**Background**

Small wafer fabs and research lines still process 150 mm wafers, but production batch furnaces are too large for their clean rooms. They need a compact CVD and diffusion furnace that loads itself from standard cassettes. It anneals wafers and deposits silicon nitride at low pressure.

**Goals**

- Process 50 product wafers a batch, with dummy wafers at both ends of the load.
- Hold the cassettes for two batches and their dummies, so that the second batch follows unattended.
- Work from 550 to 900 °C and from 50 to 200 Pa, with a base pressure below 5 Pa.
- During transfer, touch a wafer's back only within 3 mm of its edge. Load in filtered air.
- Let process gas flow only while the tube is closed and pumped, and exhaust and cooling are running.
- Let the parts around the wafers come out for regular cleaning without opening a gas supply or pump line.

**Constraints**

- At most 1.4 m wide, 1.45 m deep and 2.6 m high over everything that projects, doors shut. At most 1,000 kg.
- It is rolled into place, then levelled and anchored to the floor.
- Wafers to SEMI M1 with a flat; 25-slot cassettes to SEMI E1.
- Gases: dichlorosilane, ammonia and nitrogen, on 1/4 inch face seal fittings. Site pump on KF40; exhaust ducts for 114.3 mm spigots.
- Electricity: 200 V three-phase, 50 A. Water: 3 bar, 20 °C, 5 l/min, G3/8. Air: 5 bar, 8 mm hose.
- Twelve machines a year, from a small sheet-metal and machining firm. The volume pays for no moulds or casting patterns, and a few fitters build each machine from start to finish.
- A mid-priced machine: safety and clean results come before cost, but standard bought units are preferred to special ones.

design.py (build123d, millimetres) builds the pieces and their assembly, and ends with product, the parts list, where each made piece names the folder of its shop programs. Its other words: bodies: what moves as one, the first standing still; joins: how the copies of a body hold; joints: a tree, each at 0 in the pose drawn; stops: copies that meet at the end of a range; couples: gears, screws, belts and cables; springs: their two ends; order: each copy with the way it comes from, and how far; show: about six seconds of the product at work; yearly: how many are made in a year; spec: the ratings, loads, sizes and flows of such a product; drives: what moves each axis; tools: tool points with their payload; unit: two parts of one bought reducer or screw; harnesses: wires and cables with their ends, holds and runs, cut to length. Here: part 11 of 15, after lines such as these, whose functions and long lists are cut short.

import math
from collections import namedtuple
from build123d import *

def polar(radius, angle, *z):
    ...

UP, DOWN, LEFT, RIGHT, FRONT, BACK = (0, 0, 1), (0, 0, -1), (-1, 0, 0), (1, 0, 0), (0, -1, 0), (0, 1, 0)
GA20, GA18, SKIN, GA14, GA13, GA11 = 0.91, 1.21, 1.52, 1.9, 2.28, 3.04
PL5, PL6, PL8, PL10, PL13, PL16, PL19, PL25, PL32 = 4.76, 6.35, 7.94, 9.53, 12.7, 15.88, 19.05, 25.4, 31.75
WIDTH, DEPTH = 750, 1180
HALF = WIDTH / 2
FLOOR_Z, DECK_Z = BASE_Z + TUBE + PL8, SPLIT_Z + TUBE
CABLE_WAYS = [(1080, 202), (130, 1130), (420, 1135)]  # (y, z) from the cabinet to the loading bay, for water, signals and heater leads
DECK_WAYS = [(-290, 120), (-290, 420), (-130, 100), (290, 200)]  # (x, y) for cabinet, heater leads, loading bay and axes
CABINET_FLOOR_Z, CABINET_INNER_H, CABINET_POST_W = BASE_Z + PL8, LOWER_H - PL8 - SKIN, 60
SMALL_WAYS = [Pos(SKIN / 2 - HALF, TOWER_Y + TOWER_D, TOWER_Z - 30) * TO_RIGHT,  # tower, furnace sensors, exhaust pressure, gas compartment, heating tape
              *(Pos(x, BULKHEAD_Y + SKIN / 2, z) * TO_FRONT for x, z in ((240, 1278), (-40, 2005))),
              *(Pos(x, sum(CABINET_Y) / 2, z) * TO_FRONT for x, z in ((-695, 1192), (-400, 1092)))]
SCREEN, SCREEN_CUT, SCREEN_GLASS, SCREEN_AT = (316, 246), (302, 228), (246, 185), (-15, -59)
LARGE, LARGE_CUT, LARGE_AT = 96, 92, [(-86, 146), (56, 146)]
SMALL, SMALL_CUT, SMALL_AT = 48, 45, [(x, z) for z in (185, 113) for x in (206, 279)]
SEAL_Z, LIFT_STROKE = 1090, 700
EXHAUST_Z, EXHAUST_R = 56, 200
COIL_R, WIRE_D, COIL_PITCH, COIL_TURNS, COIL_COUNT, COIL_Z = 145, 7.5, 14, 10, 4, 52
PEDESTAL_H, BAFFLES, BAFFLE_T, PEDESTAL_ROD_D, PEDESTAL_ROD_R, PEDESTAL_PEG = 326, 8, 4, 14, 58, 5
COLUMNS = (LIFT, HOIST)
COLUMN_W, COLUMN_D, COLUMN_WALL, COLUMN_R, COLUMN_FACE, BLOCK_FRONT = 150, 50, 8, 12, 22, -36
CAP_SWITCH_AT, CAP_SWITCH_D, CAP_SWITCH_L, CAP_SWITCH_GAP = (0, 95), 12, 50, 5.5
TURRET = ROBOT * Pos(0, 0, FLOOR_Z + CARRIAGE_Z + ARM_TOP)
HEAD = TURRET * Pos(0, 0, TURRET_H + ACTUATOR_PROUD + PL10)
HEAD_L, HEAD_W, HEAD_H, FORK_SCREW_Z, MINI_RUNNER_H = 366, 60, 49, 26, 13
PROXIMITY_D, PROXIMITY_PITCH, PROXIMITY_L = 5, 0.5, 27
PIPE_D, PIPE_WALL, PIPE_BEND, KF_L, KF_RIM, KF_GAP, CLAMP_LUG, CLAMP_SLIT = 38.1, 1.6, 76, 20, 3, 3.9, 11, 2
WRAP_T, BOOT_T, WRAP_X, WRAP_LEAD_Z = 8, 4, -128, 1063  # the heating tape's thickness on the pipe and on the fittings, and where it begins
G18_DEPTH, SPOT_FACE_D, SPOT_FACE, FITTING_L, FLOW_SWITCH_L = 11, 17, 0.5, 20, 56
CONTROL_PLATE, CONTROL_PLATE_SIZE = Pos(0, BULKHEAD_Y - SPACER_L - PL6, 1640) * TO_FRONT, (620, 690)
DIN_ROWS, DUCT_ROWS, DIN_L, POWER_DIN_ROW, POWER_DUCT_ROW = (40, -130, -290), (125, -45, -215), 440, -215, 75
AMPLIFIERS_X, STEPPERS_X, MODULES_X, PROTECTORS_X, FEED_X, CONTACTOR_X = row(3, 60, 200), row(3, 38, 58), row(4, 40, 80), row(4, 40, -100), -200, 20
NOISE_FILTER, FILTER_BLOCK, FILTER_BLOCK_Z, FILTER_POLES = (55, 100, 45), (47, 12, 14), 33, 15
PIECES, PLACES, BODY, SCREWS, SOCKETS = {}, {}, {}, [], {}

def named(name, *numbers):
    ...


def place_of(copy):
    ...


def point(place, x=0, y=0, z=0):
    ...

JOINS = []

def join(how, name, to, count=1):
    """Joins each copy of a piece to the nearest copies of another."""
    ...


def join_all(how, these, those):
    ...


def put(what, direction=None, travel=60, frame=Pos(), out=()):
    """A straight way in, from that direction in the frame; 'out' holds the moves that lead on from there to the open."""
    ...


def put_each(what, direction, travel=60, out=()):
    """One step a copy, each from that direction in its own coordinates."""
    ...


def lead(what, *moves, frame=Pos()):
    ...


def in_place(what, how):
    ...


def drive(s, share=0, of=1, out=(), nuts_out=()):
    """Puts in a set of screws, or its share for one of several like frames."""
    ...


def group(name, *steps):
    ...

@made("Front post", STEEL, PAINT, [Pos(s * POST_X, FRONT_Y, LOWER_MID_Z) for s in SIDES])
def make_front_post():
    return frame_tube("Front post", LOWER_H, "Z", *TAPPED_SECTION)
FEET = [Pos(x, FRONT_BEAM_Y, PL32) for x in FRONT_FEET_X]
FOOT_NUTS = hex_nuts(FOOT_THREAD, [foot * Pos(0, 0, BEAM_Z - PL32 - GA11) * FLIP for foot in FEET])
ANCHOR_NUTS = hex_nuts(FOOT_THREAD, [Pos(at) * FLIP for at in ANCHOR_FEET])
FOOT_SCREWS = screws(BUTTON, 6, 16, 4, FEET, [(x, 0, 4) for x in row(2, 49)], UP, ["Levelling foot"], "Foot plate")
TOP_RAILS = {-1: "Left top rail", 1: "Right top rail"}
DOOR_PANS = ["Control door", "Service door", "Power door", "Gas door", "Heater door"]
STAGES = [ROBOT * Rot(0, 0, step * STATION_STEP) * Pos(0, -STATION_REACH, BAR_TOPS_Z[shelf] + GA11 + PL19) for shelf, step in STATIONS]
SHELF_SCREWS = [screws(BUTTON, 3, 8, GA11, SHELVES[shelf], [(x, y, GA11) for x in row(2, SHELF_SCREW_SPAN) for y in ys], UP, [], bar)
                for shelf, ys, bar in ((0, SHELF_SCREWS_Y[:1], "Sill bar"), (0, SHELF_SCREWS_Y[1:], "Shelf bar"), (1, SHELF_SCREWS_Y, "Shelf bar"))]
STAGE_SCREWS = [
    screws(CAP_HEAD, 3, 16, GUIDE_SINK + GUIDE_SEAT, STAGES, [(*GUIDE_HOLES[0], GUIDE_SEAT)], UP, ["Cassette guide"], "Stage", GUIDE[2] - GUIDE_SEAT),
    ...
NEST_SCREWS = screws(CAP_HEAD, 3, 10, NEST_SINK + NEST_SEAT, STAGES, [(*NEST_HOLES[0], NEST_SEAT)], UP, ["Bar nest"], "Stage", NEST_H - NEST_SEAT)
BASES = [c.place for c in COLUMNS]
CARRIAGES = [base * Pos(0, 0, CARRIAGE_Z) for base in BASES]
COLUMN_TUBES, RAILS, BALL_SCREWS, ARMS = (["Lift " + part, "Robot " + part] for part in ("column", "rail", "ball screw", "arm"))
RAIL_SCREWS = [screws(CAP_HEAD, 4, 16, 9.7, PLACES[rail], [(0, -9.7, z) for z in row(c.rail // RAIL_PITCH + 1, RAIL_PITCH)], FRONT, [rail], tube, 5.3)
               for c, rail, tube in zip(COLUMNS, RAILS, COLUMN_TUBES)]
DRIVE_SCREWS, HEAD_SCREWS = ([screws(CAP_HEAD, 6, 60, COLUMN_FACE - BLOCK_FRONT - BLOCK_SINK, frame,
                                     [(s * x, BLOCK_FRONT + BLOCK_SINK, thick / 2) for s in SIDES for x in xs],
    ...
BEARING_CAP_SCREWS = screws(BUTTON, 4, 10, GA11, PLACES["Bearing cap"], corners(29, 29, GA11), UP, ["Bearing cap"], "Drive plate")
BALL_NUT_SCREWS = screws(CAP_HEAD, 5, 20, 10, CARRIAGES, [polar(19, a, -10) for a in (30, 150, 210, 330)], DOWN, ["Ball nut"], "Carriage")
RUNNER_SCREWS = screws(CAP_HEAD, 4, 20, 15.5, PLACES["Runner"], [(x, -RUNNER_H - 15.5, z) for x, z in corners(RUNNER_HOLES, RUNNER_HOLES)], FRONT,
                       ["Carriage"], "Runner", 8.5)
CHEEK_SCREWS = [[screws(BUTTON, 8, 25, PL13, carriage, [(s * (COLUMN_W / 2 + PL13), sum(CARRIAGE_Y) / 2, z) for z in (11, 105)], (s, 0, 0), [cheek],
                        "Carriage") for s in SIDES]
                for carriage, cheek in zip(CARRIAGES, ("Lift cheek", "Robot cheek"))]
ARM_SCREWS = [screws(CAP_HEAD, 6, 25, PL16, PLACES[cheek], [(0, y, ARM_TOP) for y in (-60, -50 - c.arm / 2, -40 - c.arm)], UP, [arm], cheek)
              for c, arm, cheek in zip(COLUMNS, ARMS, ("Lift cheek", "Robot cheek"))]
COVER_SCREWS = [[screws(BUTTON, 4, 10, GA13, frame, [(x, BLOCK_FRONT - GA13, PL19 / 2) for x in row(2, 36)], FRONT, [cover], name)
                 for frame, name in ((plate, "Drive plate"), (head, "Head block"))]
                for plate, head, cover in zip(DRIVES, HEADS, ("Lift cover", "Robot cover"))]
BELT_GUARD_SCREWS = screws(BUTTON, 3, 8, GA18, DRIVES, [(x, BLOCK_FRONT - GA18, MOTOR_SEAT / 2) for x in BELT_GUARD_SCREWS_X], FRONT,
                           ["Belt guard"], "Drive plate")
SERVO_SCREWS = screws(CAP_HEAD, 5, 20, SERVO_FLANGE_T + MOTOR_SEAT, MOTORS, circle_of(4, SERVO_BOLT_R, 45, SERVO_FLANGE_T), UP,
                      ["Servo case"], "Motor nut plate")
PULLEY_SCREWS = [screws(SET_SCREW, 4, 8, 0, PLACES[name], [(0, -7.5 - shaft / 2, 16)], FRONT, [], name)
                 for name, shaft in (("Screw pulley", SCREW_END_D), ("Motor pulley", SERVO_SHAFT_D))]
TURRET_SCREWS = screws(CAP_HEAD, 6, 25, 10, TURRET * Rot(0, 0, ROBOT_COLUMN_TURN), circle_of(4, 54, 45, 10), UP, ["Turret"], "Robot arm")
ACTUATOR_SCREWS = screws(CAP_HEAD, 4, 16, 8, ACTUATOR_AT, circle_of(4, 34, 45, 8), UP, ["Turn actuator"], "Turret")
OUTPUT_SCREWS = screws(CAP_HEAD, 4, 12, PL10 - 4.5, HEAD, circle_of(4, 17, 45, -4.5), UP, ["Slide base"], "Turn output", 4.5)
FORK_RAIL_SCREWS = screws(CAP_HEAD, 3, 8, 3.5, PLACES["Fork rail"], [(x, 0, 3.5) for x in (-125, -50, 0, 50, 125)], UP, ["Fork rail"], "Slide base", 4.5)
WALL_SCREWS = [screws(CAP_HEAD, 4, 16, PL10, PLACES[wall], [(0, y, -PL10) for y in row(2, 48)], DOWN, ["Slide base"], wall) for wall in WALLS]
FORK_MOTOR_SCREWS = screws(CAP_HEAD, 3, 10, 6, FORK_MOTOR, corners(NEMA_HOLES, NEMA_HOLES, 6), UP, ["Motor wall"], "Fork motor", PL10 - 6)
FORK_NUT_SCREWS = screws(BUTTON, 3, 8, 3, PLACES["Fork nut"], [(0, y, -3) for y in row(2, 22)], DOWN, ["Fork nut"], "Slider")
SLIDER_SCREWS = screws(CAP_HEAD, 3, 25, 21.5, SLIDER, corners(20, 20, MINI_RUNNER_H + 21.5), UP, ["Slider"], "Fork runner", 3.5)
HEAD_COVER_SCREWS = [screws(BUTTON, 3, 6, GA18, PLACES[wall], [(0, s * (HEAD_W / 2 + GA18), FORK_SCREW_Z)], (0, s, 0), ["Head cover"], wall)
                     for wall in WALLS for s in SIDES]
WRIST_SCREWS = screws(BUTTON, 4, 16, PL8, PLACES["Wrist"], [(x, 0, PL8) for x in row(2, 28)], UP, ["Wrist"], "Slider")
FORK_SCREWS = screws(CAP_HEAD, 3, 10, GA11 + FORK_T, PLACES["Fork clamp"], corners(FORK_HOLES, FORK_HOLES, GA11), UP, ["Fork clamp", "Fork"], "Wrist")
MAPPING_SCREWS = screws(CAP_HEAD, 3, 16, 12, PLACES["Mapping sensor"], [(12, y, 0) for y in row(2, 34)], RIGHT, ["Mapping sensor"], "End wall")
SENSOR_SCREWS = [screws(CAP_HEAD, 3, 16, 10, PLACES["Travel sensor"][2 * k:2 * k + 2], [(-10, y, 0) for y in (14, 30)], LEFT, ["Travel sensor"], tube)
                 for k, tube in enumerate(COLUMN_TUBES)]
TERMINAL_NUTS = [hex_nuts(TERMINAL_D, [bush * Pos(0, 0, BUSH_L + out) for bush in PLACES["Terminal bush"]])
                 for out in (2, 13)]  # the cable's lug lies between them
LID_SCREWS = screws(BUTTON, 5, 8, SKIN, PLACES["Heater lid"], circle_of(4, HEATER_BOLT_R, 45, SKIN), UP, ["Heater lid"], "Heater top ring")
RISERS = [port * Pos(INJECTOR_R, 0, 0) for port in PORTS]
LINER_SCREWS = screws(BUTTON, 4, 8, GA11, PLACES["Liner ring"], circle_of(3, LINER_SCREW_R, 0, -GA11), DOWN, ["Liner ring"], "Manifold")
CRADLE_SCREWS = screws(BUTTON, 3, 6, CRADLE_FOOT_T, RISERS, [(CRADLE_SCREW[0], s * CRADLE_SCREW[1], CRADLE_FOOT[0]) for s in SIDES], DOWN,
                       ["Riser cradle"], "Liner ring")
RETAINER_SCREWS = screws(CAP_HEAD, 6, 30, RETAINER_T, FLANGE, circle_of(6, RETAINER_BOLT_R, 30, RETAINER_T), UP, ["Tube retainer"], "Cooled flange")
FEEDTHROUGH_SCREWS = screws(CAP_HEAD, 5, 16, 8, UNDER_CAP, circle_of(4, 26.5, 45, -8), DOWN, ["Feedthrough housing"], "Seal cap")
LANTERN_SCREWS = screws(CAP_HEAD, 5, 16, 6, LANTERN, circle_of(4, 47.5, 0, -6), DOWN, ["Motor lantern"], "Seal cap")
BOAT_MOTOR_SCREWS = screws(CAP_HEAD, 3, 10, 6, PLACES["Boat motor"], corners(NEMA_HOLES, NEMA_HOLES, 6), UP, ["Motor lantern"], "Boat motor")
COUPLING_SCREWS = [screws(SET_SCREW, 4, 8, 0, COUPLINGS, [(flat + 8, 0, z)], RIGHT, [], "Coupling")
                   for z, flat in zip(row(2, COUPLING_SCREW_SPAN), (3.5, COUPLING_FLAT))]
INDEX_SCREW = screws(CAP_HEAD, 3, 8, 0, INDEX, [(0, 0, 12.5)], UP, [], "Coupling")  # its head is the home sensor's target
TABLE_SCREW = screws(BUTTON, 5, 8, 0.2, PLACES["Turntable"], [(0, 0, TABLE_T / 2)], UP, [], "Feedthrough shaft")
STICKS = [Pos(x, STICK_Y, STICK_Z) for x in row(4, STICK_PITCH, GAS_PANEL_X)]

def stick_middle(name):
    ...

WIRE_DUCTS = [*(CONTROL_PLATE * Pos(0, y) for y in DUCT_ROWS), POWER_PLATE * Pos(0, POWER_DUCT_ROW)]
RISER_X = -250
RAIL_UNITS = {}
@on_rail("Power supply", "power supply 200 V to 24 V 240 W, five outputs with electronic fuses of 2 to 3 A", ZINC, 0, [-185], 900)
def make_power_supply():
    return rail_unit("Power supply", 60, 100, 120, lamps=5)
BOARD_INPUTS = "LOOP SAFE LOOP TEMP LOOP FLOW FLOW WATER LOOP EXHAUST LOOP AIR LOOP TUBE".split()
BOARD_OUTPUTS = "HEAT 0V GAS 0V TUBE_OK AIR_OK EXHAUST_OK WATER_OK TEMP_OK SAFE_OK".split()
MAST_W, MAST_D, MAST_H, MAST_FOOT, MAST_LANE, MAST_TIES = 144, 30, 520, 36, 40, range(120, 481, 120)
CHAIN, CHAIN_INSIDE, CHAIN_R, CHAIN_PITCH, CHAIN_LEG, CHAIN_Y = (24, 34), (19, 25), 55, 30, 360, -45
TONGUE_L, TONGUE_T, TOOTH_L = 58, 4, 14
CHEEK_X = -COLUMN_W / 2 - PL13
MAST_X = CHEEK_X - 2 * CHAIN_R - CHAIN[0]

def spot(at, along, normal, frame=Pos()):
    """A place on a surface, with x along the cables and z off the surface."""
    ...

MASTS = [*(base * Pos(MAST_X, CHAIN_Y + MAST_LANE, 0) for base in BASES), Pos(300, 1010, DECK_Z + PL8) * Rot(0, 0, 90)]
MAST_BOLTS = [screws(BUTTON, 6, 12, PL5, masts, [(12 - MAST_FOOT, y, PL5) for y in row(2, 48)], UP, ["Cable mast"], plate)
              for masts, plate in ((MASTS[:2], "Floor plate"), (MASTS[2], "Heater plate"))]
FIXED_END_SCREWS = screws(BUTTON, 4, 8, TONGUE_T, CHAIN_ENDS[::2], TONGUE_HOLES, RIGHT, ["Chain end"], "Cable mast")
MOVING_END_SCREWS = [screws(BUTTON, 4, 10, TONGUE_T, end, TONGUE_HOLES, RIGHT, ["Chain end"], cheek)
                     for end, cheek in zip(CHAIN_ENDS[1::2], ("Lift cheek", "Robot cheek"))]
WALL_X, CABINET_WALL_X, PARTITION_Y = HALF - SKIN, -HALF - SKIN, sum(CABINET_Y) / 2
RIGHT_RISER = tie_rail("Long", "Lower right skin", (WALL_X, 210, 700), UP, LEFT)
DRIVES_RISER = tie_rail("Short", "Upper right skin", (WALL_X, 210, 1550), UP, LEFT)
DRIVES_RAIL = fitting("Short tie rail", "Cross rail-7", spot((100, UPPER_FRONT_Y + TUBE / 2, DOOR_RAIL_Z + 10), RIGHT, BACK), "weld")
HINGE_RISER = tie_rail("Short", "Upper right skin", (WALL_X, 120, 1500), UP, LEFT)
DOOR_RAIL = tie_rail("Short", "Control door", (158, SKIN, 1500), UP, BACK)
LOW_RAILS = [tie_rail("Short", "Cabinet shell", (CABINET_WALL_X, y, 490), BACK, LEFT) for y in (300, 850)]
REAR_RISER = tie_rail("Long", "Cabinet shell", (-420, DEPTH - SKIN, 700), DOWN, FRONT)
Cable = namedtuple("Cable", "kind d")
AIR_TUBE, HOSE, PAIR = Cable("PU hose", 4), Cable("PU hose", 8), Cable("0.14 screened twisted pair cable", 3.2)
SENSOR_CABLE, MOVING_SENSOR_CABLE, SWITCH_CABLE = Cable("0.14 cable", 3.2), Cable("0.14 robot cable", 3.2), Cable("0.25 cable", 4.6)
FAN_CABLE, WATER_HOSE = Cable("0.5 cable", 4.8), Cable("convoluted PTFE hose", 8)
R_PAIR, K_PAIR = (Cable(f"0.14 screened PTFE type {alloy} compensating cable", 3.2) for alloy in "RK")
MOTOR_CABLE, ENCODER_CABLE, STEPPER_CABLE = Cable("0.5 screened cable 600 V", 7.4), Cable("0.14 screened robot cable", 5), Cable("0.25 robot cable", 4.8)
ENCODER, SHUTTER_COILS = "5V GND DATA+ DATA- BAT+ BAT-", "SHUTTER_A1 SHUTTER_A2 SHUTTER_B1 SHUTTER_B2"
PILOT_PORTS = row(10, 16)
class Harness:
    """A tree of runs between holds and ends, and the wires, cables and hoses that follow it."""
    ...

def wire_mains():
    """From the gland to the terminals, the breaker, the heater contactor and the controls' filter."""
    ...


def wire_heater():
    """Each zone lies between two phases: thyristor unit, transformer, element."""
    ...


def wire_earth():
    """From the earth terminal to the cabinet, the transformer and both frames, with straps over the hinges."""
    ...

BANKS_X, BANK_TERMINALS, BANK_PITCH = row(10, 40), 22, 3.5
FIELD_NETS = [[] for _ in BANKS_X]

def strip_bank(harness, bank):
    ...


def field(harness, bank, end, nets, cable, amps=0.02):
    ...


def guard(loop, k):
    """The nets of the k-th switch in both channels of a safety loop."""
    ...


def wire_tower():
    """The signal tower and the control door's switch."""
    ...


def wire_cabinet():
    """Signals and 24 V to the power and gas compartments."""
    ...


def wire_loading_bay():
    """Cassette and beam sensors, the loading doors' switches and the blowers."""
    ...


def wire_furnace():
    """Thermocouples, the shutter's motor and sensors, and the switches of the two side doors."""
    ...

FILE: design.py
def wire_axes():
    """Motors, encoders, sensors and the cap's water, through two energy chains and a loop to the robot's head."""
    axes = Harness("Axes")
    riser, upper, front = axes.rail(RIGHT_RISER, 1100, 900, 700, 500, 300), axes.rail(DRIVES_RISER, 1450, 1650), axes.rail(DRIVES_RAIL, 265, 200, 150)
    through_deck = axes.fork((*DECK_WAYS[3], DECK_Z + 10), UP)

    def on_floor(*ties):
        return [axes.bridge("Floor plate-1", (x, y, FLOOR_Z), polar(1, heading, 0), UP) for x, y, heading in ties]

    floor = on_floor((220, 110, 180), (50, 260, 90), (50, 380, 90), (50, 500, 90), (-90, 675, 145), (-230, 850, 90))
    axes.run(front[0], upper[-1])
    axes.run(upper[0], through_deck, riser[0])
    axes.run(riser[-1], *floor)
    for bank in (9, 10):
        axes.run(through_deck, strip_bank(axes, bank))
    for k, (axis, start) in enumerate((("turn", front[1]), ("hoist", front[0]), ("lift", upper[-1])), 1):
        axes.run(start, axes.terminals(f"{axis} output", f"Servo amplifier-{k}", (0, -35, 135), UP, 4 if axis == "turn" else 6, 7.5, row=BACK))
        axes.run(start, axes.end(f"{axis} feedback", f"Servo amplifier-{k}", "D-sub 9", (0, 30, 135), UP, BACK, keyed="by its length and sleeve"))
    for k, axis in enumerate(("boat", "fork"), 2):
        axes.run(front[2], axes.terminals(f"{axis} output", f"Stepper driver-{k}", (0, -20, 85), UP, 4, row=BACK))
    stops = []
    for k, (axis, start) in enumerate((("lift", floor[-1]), ("hoist", floor[3]))):
        servo, base, carriage = f"Servo case-{k + 1}", BASES[k], CARRIAGES[k]
        by_servo = floor[0] if k else axes.run(floor[3], *on_floor((110, 740, 60), (195, 840, 45), (270, 950, 90)))[-1]
        axes.run(by_servo, axes.end(f"{axis} motor", servo, "M17 6", (42, 0, 72), RIGHT))
        axes.run(by_servo, axes.end(f"{axis} encoder", servo, "M12 8", (25, 0, 130), RIGHT))
        axes.cable(MOTOR_CABLE, f"{axis} output", f"{axis} motor", f"{axis}_U {axis}_V {axis}_W PE {axis}_BRAKE {axis}_RETURN".upper(), 2.6)
        axes.cable(ENCODER_CABLE, f"{axis} feedback", f"{axis} encoder", ENCODER)
        by_mast, by_column = (axes.bridge("Floor plate-1", at, along, UP, base) for at, along in (((MAST_X - 55, CHAIN_Y, 0), BACK), ((-165, 40, 0), RIGHT)))
        riser = axes.mast(k)
        fixed, moving = (axes.tie(end, spot((TONGUE_T, 0, TONGUE_L - TOOTH_L / 2), DOWN, RIGHT, place_of(end)))
                         for end in named("Chain end", 2 * k + 1, 2 * k + 2))
        axes.run(start, by_mast, riser[0])
        axes.run(riser[-1], point(MASTS[k], -10, MAST_LANE, MAST_H + 20), point(MASTS[k], 0, 0, MAST_H + 60), fixed)
        axes.run(fixed, round(CHAIN_LEG + math.pi * CHAIN_R + 2 * TONGUE_L - TOOTH_L), moving, chain=True)
        on_cheek = axes.mount(f"{('Lift', 'Robot')[k]} cheek-1", (CHEEK_X, -125, 36), DOWN, LEFT, carriage)
        axes.run(moving, point(carriage, CHEEK_X - 14, -85, 90), on_cheek)
        stops.append((riser[0], moving, on_cheek))
        mounts = [axes.mount(f"{COLUMN_TUBES[k]}-1", (-COLUMN_W / 2, COLUMN_FACE + 22, z), UP, LEFT, base) for z in range(230, COLUMNS[k].stroke + 100, 270)]
        axes.run(by_mast, point(base, MAST_X - 40, 70, 6), point(base, MAST_X + 5, 75, 6), by_column, *mounts)
        for n, (tie, at, out) in enumerate(((by_column, (-10, 22, 0), LEFT), (mounts[-1], (-5, 22, -8), DOWN)), 2 * k + 1):
            field(axes, 9, axes.run(tie, axes.end(f"travel {n}", f"Travel sensor-{n}", "lead", at, out))[-1], f"+24V_IN 0V_IN TRAVEL{n}", SENSOR_CABLE)

    at_mast, moving, on_cheek = stops[0]
    axes.run(on_cheek, axes.end("boat motor", "Boat motor-1", "lead", (0, -21, -45), FRONT))
    axes.run(on_cheek, (40, 930, 240), axes.end("boat home", "Home sensor-2", "lead", (0, 0, PROXIMITY_L), UP))
    field(axes, 10, axes.run(on_cheek, axes.end("cap switch", "Cap switch-1", "lead", (0, 0, CAP_SWITCH_L), UP))[-1], "BAY 0V SEALED", MOVING_SENSOR_CABLE)
    field(axes, 10, axes.run(floor[-1], axes.end("leak", "Leak sensor-1", "lead", (-15, 0, 16), LEFT))[-1], "+24V_IN 0V_IN DRY", SENSOR_CABLE)
    in_cabinet = axes.run(at_mast, (-HALF, *CABLE_WAYS[0]), axes.mount("Cabinet floor-1", (-620, 1080, CABINET_FLOOR_Z), LEFT, UP))[-1]
    for way_of_water, on_cap, at_block in (("supply", 3, "Water valve-1"), ("return", 4, "Flow switch-1")):
        axes.run(moving, (-150, 985, 385), axes.end(f"cap {way_of_water}", f"Water fitting-{on_cap}", "fitting", (0, 0, FITTING_L), UP))
        axes.run(in_cabinet, axes.end(way_of_water, at_block, "fitting", (0, 0, FLOW_SWITCH_L), UP))
        axes.cable(WATER_HOSE, way_of_water, f"cap {way_of_water}")

    arm = PLACES["Robot arm"][0]
    by_turret = axes.run(stops[1][-1], axes.fork((-45, 85, -110), (0.6, -0.8, 0), arm))[-1]
    axes.run(by_turret, axes.end("turn motor", "Turn actuator-1", "lead", (0, 6, -100), DOWN))
    axes.run(by_turret, axes.end("turn encoder", "Turn actuator-1", "lead", (0, -6, -100), DOWN))
    nose, on_head = axes.mount("Robot arm-1", (-45, -56, -PL16), FRONT, DOWN, arm), axes.mount("Slide base-1", (-72, -12, -PL10), LEFT, DOWN, HEAD)
    beside_head = axes.fork((-45, -45, -16), FRONT, HEAD)
    axes.run(by_turret, nose)
    axes.run(nose, 380, point(TURRET, -165, 50, 70), on_head, cover="spiral")
    axes.run(on_head, beside_head)
    axes.run(beside_head, axes.mount("Head cover-1", (-105, -HEAD_W / 2 - GA18, 10), LEFT, FRONT, HEAD),
             axes.end("fork motor", "Fork motor-1", "lead", (0, -21, -30), FRONT))
    axes.run(beside_head, axes.end("fork home", "Home sensor-1", "lead", (0, 0, PROXIMITY_L), UP))
    axes.run(beside_head, *(axes.mount("Head cover-1", (x, -HEAD_W / 2 - GA18, 10), RIGHT, FRONT, HEAD) for x in (30, 130)),
             axes.end("mapping", "Mapping sensor-1", "lead", (6, -22, 0), FRONT))
    axes.cable(Cable("0.34 screened robot cable 600 V", 5.8), "turn output", "turn motor", "TURN_U TURN_V TURN_W PE", 0.6)
    axes.cable(ENCODER_CABLE, "turn feedback", "turn encoder", ENCODER)
    for axis in ("boat", "fork"):
        axes.cable(STEPPER_CABLE, f"{axis} output", f"{axis} motor", f"{axis}_A1 {axis}_A2 {axis}_B1 {axis}_B2".upper(), 1.5)
        field(axes, 10, f"{axis} home", f"+24V_IN 0V_IN {axis.upper()}_HOME", MOVING_SENSOR_CABLE)
    field(axes, 10, "mapping", "+24V_IN 0V_IN MAPPING", MOVING_SENSOR_CABLE)


def lay_hoses():
    """Compressed air, the exhaust's sensing line and the flange's water."""
    for name, hose, a, b in (
            ("Air supply", HOSE, ("Air inlet-1", (0, 0, -22), DOWN), ("Air regulator-1", (-21, 0, 18), LEFT)),
            ("Pilot supply", HOSE, ("Air regulator-1", (21, 0, 18), RIGHT), ("Pilot valves-1", (-85, 0, 18), LEFT)),
            ("Exhaust sensing", AIR_TUBE, ("Exhaust switch-1", (0, 30, 25), BACK), ("Pressure tap-1", (0, 0, 16), UP))):
        line = Harness(name)
        line.run(line.port("from", a[0], hose, *a[1:]), line.port("to", b[0], hose, *b[1:]))
        line.cable(hose, "from", "to")

    pilots = Harness("Pilot air")
    over_valves, riser = pilots.rail(LOW_RAILS[1], 900, 1000, over_foot=True), pilots.rail(REAR_RISER, 600, 700, 850)
    pilots.run(over_valves[-1], riser[0])
    for tier, (start, name) in enumerate(zip(riser[1:], ("Line valve", "Gas valve"))):
        valves = named(name)[:len(STICKS)]
        forks = pilots.run(start, *(pilots.fork((30, -110, stick_middle("Gas valve")), LEFT, place_of(valve)) for valve in valves[:0:-1]), cover="ties")[:0:-1]
        for k, (valve, fork) in enumerate(zip(valves, (forks[0], *forks)), 4 * tier):
            pilots.run(fork, pilots.port(f"gas valve {k + 1}", valve, AIR_TUBE, (0, -78, stick_middle("Gas valve")), FRONT))
    pilots.run(over_valves[0], pilots.port("isolation valve", "Isolation valve-1", AIR_TUBE, (0, 28, -110), BACK))
    pilots.run(over_valves[0], pilots.port("vent valve", "Line valve-5", AIR_TUBE, (0, -78, stick_middle("Line valve")), FRONT))
    for k, valve in enumerate([*(f"gas valve {k}" for k in range(1, 9)), "isolation valve", "vent valve"]):
        pilots.run(pilots.port(f"pilot {k + 1}", "Pilot valves-1", AIR_TUBE, (PILOT_PORTS[k], 35, 16), BACK), over_valves[0])
        pilots.cable(AIR_TUBE, f"pilot {k + 1}", valve)

    water = Harness("Flange water")
    riser = water.rail(REAR_RISER, 450, 650, 850, 1000, over_foot=True)
    for way_of_water, on_flange, at_block, y in (("supply", 1, "Water valve-2", 930), ("return", 2, "Flow switch-2", 785)):
        water.run(water.end(way_of_water, at_block, "fitting", (0, 0, FLOW_SWITCH_L), UP), riser[0])
        water.run(riser[-1], (-430, y + 60, 1185), (-HALF, y, 1160),
                  water.end(f"flange {way_of_water}", f"Water fitting-{on_flange}", "fitting", (0, 0, FITTING_L), UP))
        water.cable(WATER_HOSE, way_of_water, f"flange {way_of_water}")


# ---------------------------------------------------------------- Control plate and door
# Each unit lists the nets on its terminals, and each net is looped from terminal to terminal in the order of this list. NAME+ and NAME- are a screened pair.
def pairs(*names):
    return " ".join(f"{name}+ {name}-" for name in names)


def numbered(name, count):
    return [f"{name}{k}" for k in range(1, count + 1)]


AMPLIFIER_NETS = "DRIVE_L DRIVE_N LOGIC_L LOGIC_N PE +24V_MOTOR 0V_MOTOR ENABLE " + pairs("SERVO")
PANEL_TERMINALS = [  # copy, its upper (1) or lower (-1) side, height, duct, place along the duct, nets
    ("Feed terminals-1", -1, 56, 2, FEED_X, "L N PE"),
    *((copy, -1, 80, 2, x, "L N") for copy, x in zip(named("Circuit protector"), PROTECTORS_X)),
    *((copy, 1, 80, 1, x, f"{load}_L {load}_N") for copy, x, load in zip(named("Circuit protector"), PROTECTORS_X, ("SUPPLY", "DOOR", "LOGIC", "LINE"))),
    ("Drive contactor-1", -1, 80, 2, CONTACTOR_X, "LINE_L LINE_N DOOR_RESET"),
    ("Power supply-1", -1, 100, 1, -180, "SUPPLY_L SUPPLY_N PE"),
    ("Power supply-1", 1, 100, 0, -180, " ".join(f"+24V{way_out} 0V{way_out}" for way_out in ("", "_IN", "_MOTOR", "_FAN", "_GAS"))),
    ("Drive contactor-1", 1, 80, 1, CONTACTOR_X, "DRIVE_L DRIVE_N ENABLE 0V DOOR_CHECK"),
    ("PLC-1", 1, 90, 0, -120, "+24V 0V 0V_IN " + " ".join(BOARD_OUTPUTS[4:])),
    ("PLC-1", 1, 90, 0, -60, "GREEN AMBER RED RUNNING READY WATER_OFF PILOT2 PILOT4 PILOT6 PILOT8 PILOT9 PILOT10"),
    ("PLC-1", 1, 90, 0, -20, "GAS PILOT1 PILOT3 PILOT5 PILOT7"),  # the process gases' isolated group: the permit is its only supply
    ("PLC-1", -1, 90, 1, -100, " ".join(numbered("CASSETTE", 5) + numbered("TRAVEL", 4)) + " BEAM MAPPING BOAT_HOME FORK_HOME SHUT OPEN START STOP ATMOSPHERE DRY"),
    ("PLC-1", -1, 90, 1, -140, pairs("SCREEN", "LINK")),
    ("PLC module-1", 1, 90, 0, MODULES_X[0], pairs("BOAT_STEP", "BOAT_WAY", "FORK_STEP", "FORK_WAY", "SHUTTER_STEP", "SHUTTER_WAY")),
    ("PLC module-2", 1, 90, 0, MODULES_X[1], pairs("SERVO")),
    ("PLC module-3", -1, 90, 1, MODULES_X[2], pairs(*numbered("PROFILE", 3))),
    ("PLC module-4", -1, 90, 1, MODULES_X[3], pairs("BUS")),
    ("Exhaust switch-1", -1, 60, 0, -40, "DRAUGHT EXHAUST"),
    ("Stepper driver-1", -1, 110, 0, STEPPERS_X[0], f"+24V_MOTOR 0V_MOTOR ENABLE {SHUTTER_COILS} " + pairs("SHUTTER_STEP", "SHUTTER_WAY")),
    *((f"Stepper driver-{k}", -1, 110, 0, STEPPERS_X[k - 1], "+24V_MOTOR 0V_MOTOR ENABLE " + pairs(f"{axis}_STEP", f"{axis}_WAY"))
      for k, axis in enumerate(("BOAT", "FORK"), 2)),
    *((copy, -1, 150, 0, x, AMPLIFIER_NETS) for copy, x in zip(named("Servo amplifier"), AMPLIFIERS_X)),
    ("Safety relay-1", 1, 100, 0, 180, "+24V 0V LOOP SAFE ARMED"),
    ("Safety relay-2", 1, 100, 0, 200, "+24V 0V ARMED ENABLE LOOP BAY"),
    ("Safety relay-1", -1, 100, 1, 180, "STOP_A0 STOP_B0 STOP_A5 STOP_B5 STOP_PULSE STOP_CHECK"),
    ("Safety relay-2", -1, 100, 1, 200, "DOOR_A0 DOOR_B0 DOOR_A3 DOOR_B3 DOOR_PULSE DOOR_CHECK"),
]
LIMITER_LOOP = ["LOOP", *numbered("COOL", 3), "TEMP"]
DOOR_TERMINALS = [  # copy, place of the terminals on its back, height of the tie, nets
    ("Stop guard-1", (0, 0, -40), 1350, guard("STOP", 0)),
    ("Touch panel-1", (0.35 * SCREEN_CUT[0], 40, -54), 1400, "+24V 0V " + pairs("SCREEN")),
    ("Button body-2", (0, 0, -40), 1350, "+24V STOP"),
    ("Button body-3", (0, 0, -40), 1350, "STOP_PULSE STOP_RESET DOOR_PULSE DOOR_RESET"),
    ("Button body-1", (0, 0, -40), 1400, "+24V START RUNNING 0V"),
    ("Pilot lamp-1", (0, 0, -30), 1400, "READY 0V"),
    *((f"Limiter-{k}", (-0.35 * SMALL_CUT, 0, -68), 1600 if k < 3 else 1500, f"DOOR_L DOOR_N {LIMITER_LOOP[k - 1]} {LIMITER_LOOP[k]} " + pairs(f"LIMIT{k}"))
      for k in (4, 3, 2, 1)),
    ("Controller-2", (0.35 * LARGE_CUT, 0, -73), 1500, "DOOR_L DOOR_N " + pairs("LINK", *numbered("SPIKE", 3), *numbered("FIRE", 3))),
    ("Controller-1", (0.35 * LARGE_CUT, 0, -73), 1500, "DOOR_L DOOR_N " + pairs("LINK", "GAUGE")),
]
NET_AMPS = {"L": 9, "N": 9, "SUPPLY": 1.4, "DOOR": 0.3, "LOGIC": 0.5, "LINE": 5, "DRIVE": 5, "+24V": 2.5, "0V": 2.5, "HEAT": 0.25, "GAS": 0.2,
            "SHUTTER": 1, "WATER": 0.4}
PAIR_CABLES = {**dict.fromkeys(numbered("SPIKE", 3) + numbered("LIMIT", 3) + numbered("PROFILE", 3), R_PAIR), "LIMIT4": K_PAIR}
DUCT_DEEP, BREAKOUTS_X = 28, range(-210, 111, 80)


def wire_panel():
    """The control plate and, over the hinge, the instruments on the door."""
    panel, panel_nets = Harness("Panel"), {}
    duct_forks = [{} for _ in DUCT_ROWS]

    def into_duct(end, duct, x, side, nets):
        """Leads an end's wires through a slot of the duct, and on to the next breakout toward the riser."""
        x = max(x, BREAKOUTS_X[0] + 30)
        place, forks, breakout = WIRE_DUCTS[duct], duct_forks[duct], max(at for at in BREAKOUTS_X if at <= x - 30)
        if breakout not in forks:
            forks[breakout] = panel.fork((breakout, 0, DUCT_DEEP), RIGHT, place)
        panel.run(end, point(place, x, 19 * side, DUCT_DEEP), *[point(place, x - 18, 0, DUCT_DEEP)] * (x - breakout > 30), forks[breakout])
        panel_nets[end] = nets

    for copy, side, h, duct, x, nets in PANEL_TERMINALS + [("Terminal strip-1", 1, 56, 2, x, " ".join(nets)) for x, nets in zip(BANKS_X, FIELD_NETS)]:
        nets, at = nets.split(), (0 if "relay" in copy else x - place_of(copy).position.X, side * h / 2, DUCT_DEEP - 5)
        into_duct(panel.terminals(f"{copy} {'top' if side > 0 else 'foot'} {x:g}", copy, at, (0, side, 0),
                                  *((BANK_TERMINALS, BANK_PITCH) if "strip" in copy else (len(nets),)), tiers=1 + (len(nets) > 3)), duct, x, -side, nets)
    for k, (x, nets) in enumerate(((-200, ["+24V", "0V"]), (-180, BOARD_INPUTS), (-120, BOARD_OUTPUTS)), 1):
        panel.ends[f"J{k}"] = {"board": "Interlock board-1", "ref": f"J{k}"}
        into_duct(f"J{k}", 0, x, 1, nets)
    for k, forks in enumerate(duct_forks, 1):
        panel.run(*(forks[x] for x in sorted(forks)), **{"in": f"Wire duct-{k}"})
    top, middle, foot = (forks[BREAKOUTS_X[0]] for forks in duct_forks)
    in_riser = panel.run(middle, panel.fork((RISER_X, DUCT_ROWS[1] - 45, DUCT_DEEP), BACK, CONTROL_PLATE))[-1]
    for fork, y in ((top, DUCT_ROWS[0] - 30), (foot, DUCT_ROWS[2] + 30)):
        panel.run(in_riser, point(CONTROL_PLATE, RISER_X, y, DUCT_DEEP), fork, **{"in": "Riser duct-1"})

    by_hinge, on_door_rail = panel.rail(HINGE_RISER, 1600, 1500), dict(zip(heights := (1350, 1400, 1500, 1600), panel.rail(DOOR_RAIL, *heights)))
    panel.run(duct_forks[1][max(duct_forks[1])], (280, 270, 1620), (320, 150, 1690), by_hinge[0])
    at_hinge = panel.mount("Control door-1", (220, SKIN, 1288), LEFT, BACK)
    panel.run(by_hinge[-1], 390, (300, 120, 1330), at_hinge, cover="spiral")
    panel.run(at_hinge, on_door_rail[1350])
    for copy, at, z, nets in DOOR_TERMINALS:
        panel_nets[copy] = nets.split()
        panel.run(on_door_rail[z], panel.terminals(copy, copy, at, DOWN, len(panel_nets[copy]), 7, 2, BACK))

    for net in dict.fromkeys(net for nets in panel_nets.values() for net in nets):
        stops = [(end, nets.index(net) + 1) for end, nets in panel_nets.items() if net in nets]
        at_200_volts = net.rpartition("_")[2] in ("L", "N", "PE")
        for (a, pin_a), (b, pin_b) in zip(stops, stops[1:]):
            if net.endswith("+"):
                panel.cable(PAIR_CABLES.get(net[:-1], PAIR), a, b, pairs(net[:-1]), pins_a=(pin_a, pin_a + 1), pins_b=(pin_b, pin_b + 1))
            elif not net.endswith("-"):
                panel.wire(net, f"{a}.{pin_a}", f"{b}.{pin_b}", *((1.5, "red") if at_200_volts else (0.5, "blue")), NET_AMPS.get(net.partition("_")[0], 0.05))


def wire_feed():
    """200 V from the filter to the control plate and to the foreline's heating tape."""
    feed = Harness("Control feed")
    feed.run(feed.terminals("filter", "Filter terminal block-1", (0, 0, 0), UP, 3, FILTER_POLES), (-490, 170, 1000), (-HALF, 140, 1145), (-310, 138, 1160),
             (-275, 132, DECK_Z),
             feed.bridge("Deck sheet-1", (-260, 200, DECK_Z + SKIN), BACK, UP), (-225, 215, 1450),
             feed.terminals("terminals", "Feed terminals-1", (0, 21, 32.2), UP, 3))
    feed.cable(Cable("1.5 cable", 7.6), "filter", "terminals", "L N PE", 9)
    on_wall = [feed.mount("Cabinet shell-1", (CABINET_WALL_X, y, SMALL_WAYS[4].position.Z), BACK, LEFT) for y in (370, 490, 690)]
    feed.run("filter", (-520, 262, 1010), (-440, 280, 1085), *on_wall[:2], point(SMALL_WAYS[4]), on_wall[2],
             feed.end("tape", "Foreline wrap-1", "lead", (0, -PIPE_D / 2 - WRAP_T, WRAP_LEAD_Z - SEAL_Z - EXHAUST_Z), FRONT))
    feed.cable(Cable("1.5 silicone cable", 7.6), "filter", "tape", "L N PE", 0.3)


for lay in (wire_mains, wire_heater, wire_earth, wire_tower, wire_cabinet, wire_loading_bay, wire_furnace, wire_axes, lay_hoses, wire_panel, wire_feed):
    lay()


# ================================================================ Joins
# Frames, skins and cabinet: MIG fillets and stitch welds, coated afterwards
LOWER_POSTS, UPPER_POSTS = named("Front post") + named("Rear post"), named("Upper front post") + named("Upper rear post")
for k, side in enumerate(("Left", "Right")):
    side_rails = [f"{side} base rail-1", f"{side} top rail-1"]
    join_all("weld", side_rails, LOWER_POSTS[k::2] + (named("Mid post", 2, 3) if k else named("Mid post", 1)))
    join_all("weld", [f"Lower {side.lower()} skin-1"], LOWER_POSTS[k::2] + side_rails)
    join_all("weld", named("Cross rail", 2, 3) + ["Front foot beam-1", "Rear foot beam-1"], side_rails[:1])
    side_rails = named("Deck rail", k + 1) + named("Roof side rail", k + 1)
    join_all("weld", side_rails, UPPER_POSTS[k::2] + named("Bulkhead post", k + 1))
    join_all("weld", [f"Upper {side.lower()} skin-1"], UPPER_POSTS[k::2] + side_rails)
join_all("weld", ["Cross rail-1", "Sill bar-1", "Shelf bar-1", "Header bar-1"], named("Front post"))
for bar, rails in (("Deck nut bar", TOP_RAILS.values()), ("Cabinet nut bar", ("Left base rail", "Left top rail"))):
    JOINS += [[copy, f"{rail}-1", "weld"] for copy, rail in zip(named(bar), rails)]
join_all("weld", named("Shelf bar", 2, 3), named("Mid post", 1, 2))
join_all("weld", named("Cross rail", 4, 5), named("Rear post"))
join_all("weld", ["Floor plate-1"], named("Cross rail", 1, 2, 3, 4))
join_all("weld", named("Cross rail", 6, 7) + ["Roof rail-1"], named("Upper front post"))
join_all("weld", ["Door jamb-1"], ["Upper front post-2", *named("Cross rail", 6, 7)])
join_all("weld", ["Cross rail-9", "Roof rail-3"], named("Upper rear post"))
join_all("weld", ["Cross rail-8", "Deck sheet-1"], named("Deck rail"))
join_all("weld", ["Roof rail-2"], named("Roof side rail"))
join_all("weld", ["Bulkhead-1"], named("Bulkhead post") + named("Weld spacer")[:4])
for holder, spacers in (("Upper front post-1", (1, 3)), ("Upper front post-2", (2, 5)), ("Roof rail-1", (4,))):
    join_all("weld", [holder], named("Fascia spacer", *spacers))
join_all("weld", ["Cabinet shell-1"], ["Cabinet floor-1", "Cabinet top-1", "Cabinet door frame-1", "Cabinet partition-1", "Vent screen-1", "Fan shroud-1",
                                       "Valve bracket-1", *named("Weld spacer")[4:]])
join_all("weld", ["Cabinet post-1"], ["Cabinet floor-1", "Cabinet partition-1", "Cabinet door frame-1"])
for holder, brackets, tabs in (("Cross rail-6", (1,), ()), ("Cross rail-7", (2,), (1,)), ("Lower right skin-1", (3, 4), (2,)),
                               ("Cabinet door frame-1", (5, 6, 7, 8), (3, 4)),
                               ("Upper right skin-1", (9, 10), (5,))):
    join_all("weld", [holder], named("Hinge bracket", *brackets) + [f"Switch tab-{k}" for k in tabs])
for name, to in (("Plenum", "Lower left skin"), ("Tower bracket", "Upper left skin"), ("Latch keeper", "Upper front post"), ("Cabinet beam", "Cabinet floor"),
                 ("Crush sleeve", "Deck rail"), ("Lift column", "Column foot"), ("Robot column", "Column foot"), ("Belt fence", "Column foot"),
                 ("Latch bar guide", "Service door"), ("Intake apron", "Plenum"), ("Intake apron", "Floor plate"), ("Scavenger duct", "Plenum")):
    join("weld", name, to)

# Stainless and element: TIG and orbital welds; quartz: flame welds
for name, to, count in (("Exhaust stub", "Duct flange", 1), ("Exhaust collar", "Duct flange", 1), ("Heater foot ring", "Heater shell", 1),
                        ("Heater top ring", "Heater shell", 1),
                        ("Thermocouple boss", "Heater shell", 1), ("Guard post", "Heater shell", 1), ("Element terminal", "Element coil", 1),
                        ("Cooled flange", "Manifold", 1), ("Cooled flange", "Channel cover", 1),
                        ("Seal cap", "Channel cover", 1), ("Exhaust port", "Manifold", 1), ("Gas port", "Manifold", 1), ("Gauge branch", "Foreline", 1),
                        ("Bellows", "Foreline", 1), ("Bellows", "Weld flange", 1),
                        ("Trap end", "Trap body", 1), ("Trap baffle", "Trap body", 1), ("Outlet pipe", "Weld flange", 2),
                        ("Outlet plate", "Outlet pipe", 1),
                        ("Inlet tube", "Gas inlet", 1), ("Link tube", "Gland nut", 1), ("Purge tube", "Gland nut", 1), ("Purge tube", "Weld tee", 1),
                        ("Check valve", "Gland nut", 1), ("Check valve", "Weld tee", 1), ("Relief tube", "Weld tee", 1), ("Vent line", "Weld tee", 1),
                        ("Sheath tip", "Thermocouple sheath", 1), ("Tube flange", "Process tube", 1), ("Heat baffle", "Pedestal rod", 3),
                        ("Chain shield", "Cable mast", 1)):
    join("weld", name, to, count)
for k, line in enumerate(("Silane line-1", "Ammonia line-1"), 1):
    JOINS += [[f"Link tube-{k}", f"Weld tee-{k}", "weld"], [line, f"Weld tee-{k}", "weld"], [line, f"Gland nut-{4 + k}", "weld"]]
    join_all("weld", [f"Inlet tube-{2 * k - 1}"], [f"Male gland-{2 * k - 1}"])
    join_all("weld", [f"Inlet tube-{2 * k}", f"Male gland-{2 * k}"], [f"Weld tee-{2 + k}"])
JOINS += [["Foreline-1", "Weld flange-1", "weld"], ["Relief tube-1", "Gland nut-10", "weld"], ["Vent line-1", "Gas inlet-5", "weld"]]
JOINS += [[f"Element coil-{k}", f"Element coil-{k + 1}", "weld"] for k in range(1, COIL_COUNT)]

DOOR_SEALS = ["Control door seal-1", "Service door seal-1", "Cabinet door seal-1", "Cabinet door seal-2", "Heater door seal-1"]
for k, (name, seal) in enumerate(zip(DOOR_PANS, DOOR_SEALS)):
    join_all("weld", named(name), named("Hinge lug", 2 * k + 1, 2 * k + 2))
    join_all("glue", named(name), [seal, f"Door magnet-{k + 1}"])
for how, name, to in (("press", "Hinge pin", "Hinge lug"), ("press", "Cheek dowel", "Carriage"), ("press", "Post bush", "Lift arm"),
                      ("press", "Shutter bearing inner", "Shutter shaft"), ("press", "Shutter bearing outer", "Shutter housing"),
                      ("press", "Window stud", "Service door"), ("press", "Standoff", "Control plate"),
                      ("press", "Fork bearing inner", "Fork screw"), ("press", "Fork bearing outer", "End wall"),
                      *(("glue", tag, "Control door") for tag in ("Controller tag", "Limiter tag", "Stop tag", "Rating tag")),
                      ("glue", "Beam sensor", "Shelf"), ("glue", "Motor wall", "Bumper"), ("glue", "End wall", "Bumper"),
                      *(("glue", comb, "Insulation sleeve") for comb in ("Spacer comb", "Anchor comb")),  # set in alumina cement
                      ("glue", "Touch glass", "Touch panel"), ("glue", "Meeting strip", "Right pane"), ("glue", "Notch edging", "Terminal guard"),
                      ("glue", "Plate grommet", "Heater plate"), ("glue", "Drip tray", "Floor plate"), ("glue", "Leak sensor", "Drip tray"),
                      ("rests", "Cassette", "Stage"), ("rests", "Liner", "Liner ring")):
    join(how, name, to)
for name, rail in RAIL_UNITS.items():
    join_all("snap", named(name), named("DIN rail", rail + 1))
for clamp, flanges in zip(named("Flange clamp") + named("Gauge clamp"), (
        ("Exhaust port-1", "Weld flange-1"), ("Weld flange-2", "Trap end-1"), ("Trap end-2", "Isolation valve-1"),
        ("Isolation valve-1", "Throttle valve-1"), ("Throttle valve-1", "Weld flange-3"), ("Gauge branch-1", "Pressure gauge-1"))):
    join_all("clamp", [clamp], flanges)

join_all("glue", named("Boat rod"), named("Boat plate"))  # silicon carbide cement, fired
JOINS += [["Wafer-1", "Fork-1", "rests"], ["Heat baffle-1", "Turntable-1", "rests"], ["Boat plate-1", f"Heat baffle-{BAFFLES}", "rests"]]
for shaft, bearings in (("Lift ball screw-1", (1, 2, 3)), ("Robot ball screw-1", (4, 5, 6)), ("Shutter shaft-1", (7,))):
    join_all("press", named("Bearing inner", *bearings), [shaft])  # the shutter's is a push fit that its locknut holds
for seat, bearings in (("Head block-1", (3,)), ("Head block-2", (6,)), ("Shutter housing-1", (7,))):
    join_all("press", named("Bearing outer", *bearings), [seat])


# ================================================================ Order of assembly
# Set screws, and the screws of latch cams, carriages, robot head and cap posts, go in with medium threadlocker; none is used inside the reactor.
# The columns are shimmed plumb and the stages level before the robot is taught; the shims are left out
def share(name, k, of=2):
    """The copies of a piece that belong to one of several like units."""
    count = len(PLACES[name]) // of
    return named(name)[k * count:(k + 1) * count]


def drive_all(sets, out=()):
    return [step for s in sets for step in drive(s, out=out)]


def bearing(k):
    return [f"Bearing outer-{k}", f"Bearing inner-{k}"]


def castors(first, last):
    return [step for k in range(first, last + 1) for step in put([f"Castor {part}-{k}" for part in ("fork", "wheel")], DOWN)]


def foot_steps(k):
    n = k + 1
    return group(f"foot {n}", put(f"Foot plate-{n}"), put(f"Levelling foot-{n}", UP), drive(FOOT_SCREWS, k, len(FEET)),
                 put(FOOT_NUTS[k], UP)) + put(f"@foot {n}", DOWN)


def anchor_feet(first, last):
    return [step for k in range(first, last + 1)
            for step in group(f"anchor foot {k}", put(f"Anchor foot-{k}"), put(ANCHOR_NUTS[k - 1], UP, 80)) + put(f"@anchor foot {k}", DOWN)]


def lower_frame_steps():
    left_rail = group("left top rail", put("Left top rail"), put(["Deck nut bar-1", "Cabinet nut bar-2"], FRONT, DEPTH))
    right_rail = group("right top rail", put("Right top rail"), put("Deck nut bar-2", FRONT, DEPTH))
    return (put("Left base rail") + put("Cabinet nut bar-1", FRONT, DEPTH) + put("Front post-1", FRONT) + put("Rear post-1", BACK) + put("Mid post-1", UP)
            + left_rail + put("@left top rail", UP)
            + put(named("Cross rail", 1, 2, 3, 4, 5) + ["Sill bar-1", "Header bar-1"] + named("Shelf bar"), RIGHT)
            + put(["Front post-2", "Rear post-2", "Mid post-2"], RIGHT) + put("Right base rail", RIGHT)
            + right_rail + put("@right top rail", RIGHT) + put("Mid post-3", RIGHT)
            + lead("Floor plate", (0, 0, 10), (0, 1200, 0)) + put(["Front foot beam-1", "Rear foot beam-1"], DOWN)
            + put("Lower left skin", LEFT) + put("Plenum", RIGHT, 200) + put(["Intake apron-1", "Scavenger duct-1"], RIGHT, 200)
            + put("Lower right skin", RIGHT)
            + put(named("Hinge bracket", 3, 4) + ["Switch tab-2"], RIGHT)
            + castors(1, 4) + put("Anchor bracket", DOWN) + [step for k in range(len(FEET)) for step in foot_steps(k)] + anchor_feet(1, 2)
            + put_each("Door switch-2", DOWN))


def upper_frame_steps():
    right_rail = group("right deck rail", put("Deck rail-2"), put(share("Crush sleeve", 1), UP))
    return (put("Deck rail-1") + put(share("Crush sleeve", 0), UP) + put("Upper front post-1", FRONT) + put("Upper rear post-1", BACK)
            + put("Bulkhead post-1", UP) + put("Roof side rail-1", UP)
            + put(named("Cross rail", 6, 7, 8, 9) + named("Roof rail"), RIGHT) + put("Deck sheet", RIGHT, 800) + right_rail + put("@right deck rail", RIGHT)
            + put("Roof side rail-2", RIGHT)
            + put(["Upper front post-2", "Upper rear post-2", "Bulkhead post-2"], RIGHT) + lead("Bulkhead", (0, -40, 0), (800, 0, 0)) + put("Door jamb", FRONT)
            + put(named("Fascia spacer") + named("Weld spacer")[:4] + named("Hinge bracket", 1, 2) + ["Switch tab-1"], FRONT, 400) + put("Latch keeper", LEFT)
            + put("Upper left skin", LEFT) + put("Upper right skin", RIGHT) + put("Tower bracket", LEFT)
            + put(named("Hinge bracket", 9, 10) + ["Switch tab-5"], RIGHT)
            + put_each(named("Door switch", 1, 5), DOWN))


def column_steps(k):
    base, n, which = BASES[k], k + 1, ("Lift", "Robot")[k]
    cheeks = named(f"{which} cheek")
    plate = group(f"{which} drive plate", put(f"Drive plate-{n}"), put(bearing(3 * k + 1), UP), put(bearing(3 * k + 2), UP), put(f"Bearing cap-{n}", UP),
                  drive(BEARING_CAP_SCREWS, k, 2), put(share("Buffer", k, 4), UP))
    spindle = group(f"{which} spindle", put([f"{which} ball screw-1", f"Ball nut-{n}"]), put(f"Carriage-{n}", UP, 1000), drive(BALL_NUT_SCREWS, k, 2),
                    plate, put(f"@{which} drive plate", DOWN, 100), put(f"Locknut-{n}", DOWN), lead(f"Pulley key-{n}", (0, 6, 0), (0, 0, -60), frame=base),
                    put(f"Screw pulley-{n}", DOWN), drive(PULLEY_SCREWS[0], k, 2), put(bearing(3 * k + 3), UP))
    servo = group(f"{which} servo", put([f"Servo case-{n}", f"Servo shaft-{n}"]), put(f"Motor pulley-{n}", DOWN), drive(PULLEY_SCREWS[1], k, 2))
    head = group(f"{which} head block", put(f"Head block-{n}"), put(share("Buffer", 2 + k, 4), DOWN))
    return (put(f"Column foot-{n}") + put(COLUMN_TUBES[k], UP) + put(f"Belt fence-{n}", FRONT, 120, base) + put(RAILS[k], FRONT, 120, base)
            + drive(RAIL_SCREWS[k])
            + put(share("Runner", k)[::2], UP, 1000) + put(share("Runner", k)[1::2], UP, 1000)
            + spindle + put(f"@{which} spindle", FRONT, 150, base) + drive(DRIVE_SCREWS[k]) + drive(RUNNER_SCREWS, k, 2)
            + head + put(f"@{which} head block", UP) + drive(HEAD_SCREWS[k])
            + put(cheeks[0], LEFT, 60, base) + put(cheeks[1], RIGHT, 120, base) + put_each(share("Cheek dowel", k), UP, 30) + drive_all(CHEEK_SCREWS[k])
            + servo + put(f"@{which} servo", UP, 1000) + put(f"Motor nut plate-{n}", RIGHT, 80, base) + drive(SERVO_SCREWS, k, 2)
            + in_place(f"Belt-{n}", "wound")  # endless: it is slipped under the pulleys before the motor is clamped
            + put(f"Belt guard-{n}", RIGHT, 250, base) + drive(BELT_GUARD_SCREWS, k, 2)
            + put(f"{which} cover", FRONT, 400, base) + drive_all(COVER_SCREWS[k]) + put(ARMS[k], UP, 1000) + drive(ARM_SCREWS[k])
            + put(share("Travel sensor", k), LEFT, 60, base) + drive(SENSOR_SCREWS[k]))


def chain_steps(k):
    name, base = f"{COLUMNS[k].name} chain", BASES[k]
    return (group(name, put(f"Cable mast-{k + 1}"), put("Chain shield", FRONT) * (k == 0),
                  put([f"Energy chain-{k + 1}", *share("Chain end", k)], RIGHT, 60, base), drive(FIXED_END_SCREWS, k, 2))
            + lead(f"@{name}", (-10, 0, 0), (0, 0, 8), (0, 600, 0), frame=base) + drive(MAST_BOLTS[0], k, 2) + drive(MOVING_END_SCREWS[k]))


def robot_head_steps():
    drive_unit = group("fork drive", put(["Fork motor-1", "Fork screw-1"]), put("Motor wall", RIGHT, 350), drive(FORK_MOTOR_SCREWS),
                       put("Bumper-1", RIGHT, 350),
                       group("slider", put("Slider"), put("Fork nut", LEFT), drive(FORK_NUT_SCREWS)), put("@slider", RIGHT, 350))
    end = group("end wall", put("End wall"), put(["Fork bearing outer-1", "Fork bearing inner-1"], LEFT), put("Bumper-2", LEFT), put("Mapping sensor", RIGHT),
                drive(MAPPING_SCREWS))
    slide = group("slide", put("Slide base"), put("Fork rail", UP), drive(FORK_RAIL_SCREWS), put("Home sensor-1", DOWN), put("Sensor nut-1", DOWN),
                  put("Fork runner", LEFT, 120),
                  drive_unit, put("@fork drive", UP), drive(WALL_SCREWS[0]), drive(SLIDER_SCREWS), end, put("@end wall", RIGHT), drive(WALL_SCREWS[1]))
    return (put("Turret", UP, 700) + drive(TURRET_SCREWS) + put(["Turn actuator-1", "Turn output-1"], UP, 700) + drive(ACTUATOR_SCREWS) + slide
            + put("@slide", UP, 500) + drive(OUTPUT_SCREWS)
            + put("Head cover", UP, 500) + drive_all(HEAD_COVER_SCREWS) + put("Wrist", UP, 500) + drive(WRIST_SCREWS) + put("Fork", UP, 500)
            + put("Fork clamp", UP, 500) + drive(FORK_SCREWS))


def station_steps():
    steps = []
    for shelf, sets in enumerate((SHELF_SCREWS[:2], SHELF_SCREWS[2:])):
        steps += lead(f"Shelf-{shelf + 1}", (0, 0, 5), (0, -300, 0)) + drive_all(sets, [(0, 0, 20)])
    for k in range(len(STAGES)):
        steps += group(f"stage {k + 1}", put(f"Stage-{k + 1}"), put(f"Bar nest-{k + 1}", UP), drive(NEST_SCREWS, k, 5), put(f"Cassette sensor-{k + 1}", DOWN))
        steps += lead(f"@stage {k + 1}", (0, 0, 40), (40, 0, 0), (0, -300, 0)) + lead(share("Cassette guide", k, 5), (0, 0, 40), (40, 0, 0), (0, -300, 0))
        steps += [step for s in STAGE_SCREWS for step in drive(s, k, 5, [(0, 0, 20), (40, 0, 0), (0, -300, 0)])]
    return steps + lead("Shelf grommet", (0, 0, 40), (0, -150, 0)) + put("Beam sensor", FRONT)


def heater_steps():
    element = group("element", put("Element coil-1"), *(put(coil, UP) for coil in named("Element coil")[1:]),
                    put_each(named("Anchor comb") + named("Spacer comb"), RIGHT, 40))
    return (put("Heater foot ring") + put("Heater shell", UP) + put("Heater top ring", UP) + put("Thermocouple boss", RIGHT) + put("Guard post", LEFT)
            + put("Throat insulation", UP, 750)
            + group("wound sleeve", put("Insulation sleeve"), element, put("@element", UP, 650)) + put("@wound sleeve", UP, 750)
            + put("Element terminal", LEFT, 150) + put("Terminal bush", LEFT, 80) + put("Terminal washer", LEFT) + put(TERMINAL_NUTS[0], LEFT)
            + put("Spike thermocouple", RIGHT, 150) + put("Top plug", UP, 120) + put("Heater lid", UP) + drive(LID_SCREWS) + put("Eye bolt", UP))


def reactor_steps():
    risers = [step for k, (what, place) in enumerate(zip(("Injector-1", "Injector-2", "@sheath"), RISERS))
              for step in lead(what, (-60, 0, 0), (0, 0, -670), frame=place) + lead(f"Riser cradle-{k + 1}", (-30, 0, 0), (0, 0, -100), frame=place)]
    return (put("Cooled flange") + put("Channel cover-1", DOWN)
            + group("manifold", put("Manifold"), put("Exhaust port", LEFT), put_each("Gas port", UP)) + put("@manifold", DOWN)
            + put_each(named("Water fitting", 1, 2), UP) + put("Flange thermocouple", DOWN, 20) + put_each("Injector seal", DOWN)
            + put("Main seal-1", UP) + put("Flange seat", UP) + group("tube", put("Tube flange"), put("Process tube", UP)) + put("@tube", UP)
            + put("Flange cushion", UP, 750) + put("Tube retainer", UP, 750) + drive(RETAINER_SCREWS) + put("Throat collar", UP, 750)
            + group("liner", put("Liner ring"), put("Liner", UP)) + put("@liner", DOWN, 700) + drive(LINER_SCREWS)
            + group("sheath", put("Thermocouple sheath"), put("Sheath tip", UP)) + risers + drive(CRADLE_SCREWS)
            + in_place("Profile wire", "threaded") + put_each("Profile head", UP))


def cap_steps():
    return (put("Seal cap") + put("Channel cover-2", DOWN) + put_each(named("Water fitting", 3, 4), UP) + put("Feedthrough seal", DOWN)
            + put(["Feedthrough housing-1", "Feedthrough shaft-1"], DOWN) + drive(FEEDTHROUGH_SCREWS) + put("Coupling-1", DOWN)
            + drive(COUPLING_SCREWS[1], 0, 2) + drive(INDEX_SCREW)
            + group("boat motor", put("Motor lantern"), put(["Boat motor-1", "Boat motor shaft-1"], DOWN), drive(BOAT_MOTOR_SCREWS))
            + put("@boat motor", DOWN, 120) + drive(LANTERN_SCREWS)
            + put_each(COUPLING_SCREWS[0].names[0], UP) + put("Cap post", DOWN, 200) + put("Turntable", UP) + drive(TABLE_SCREW) + put("Main seal-2", UP))
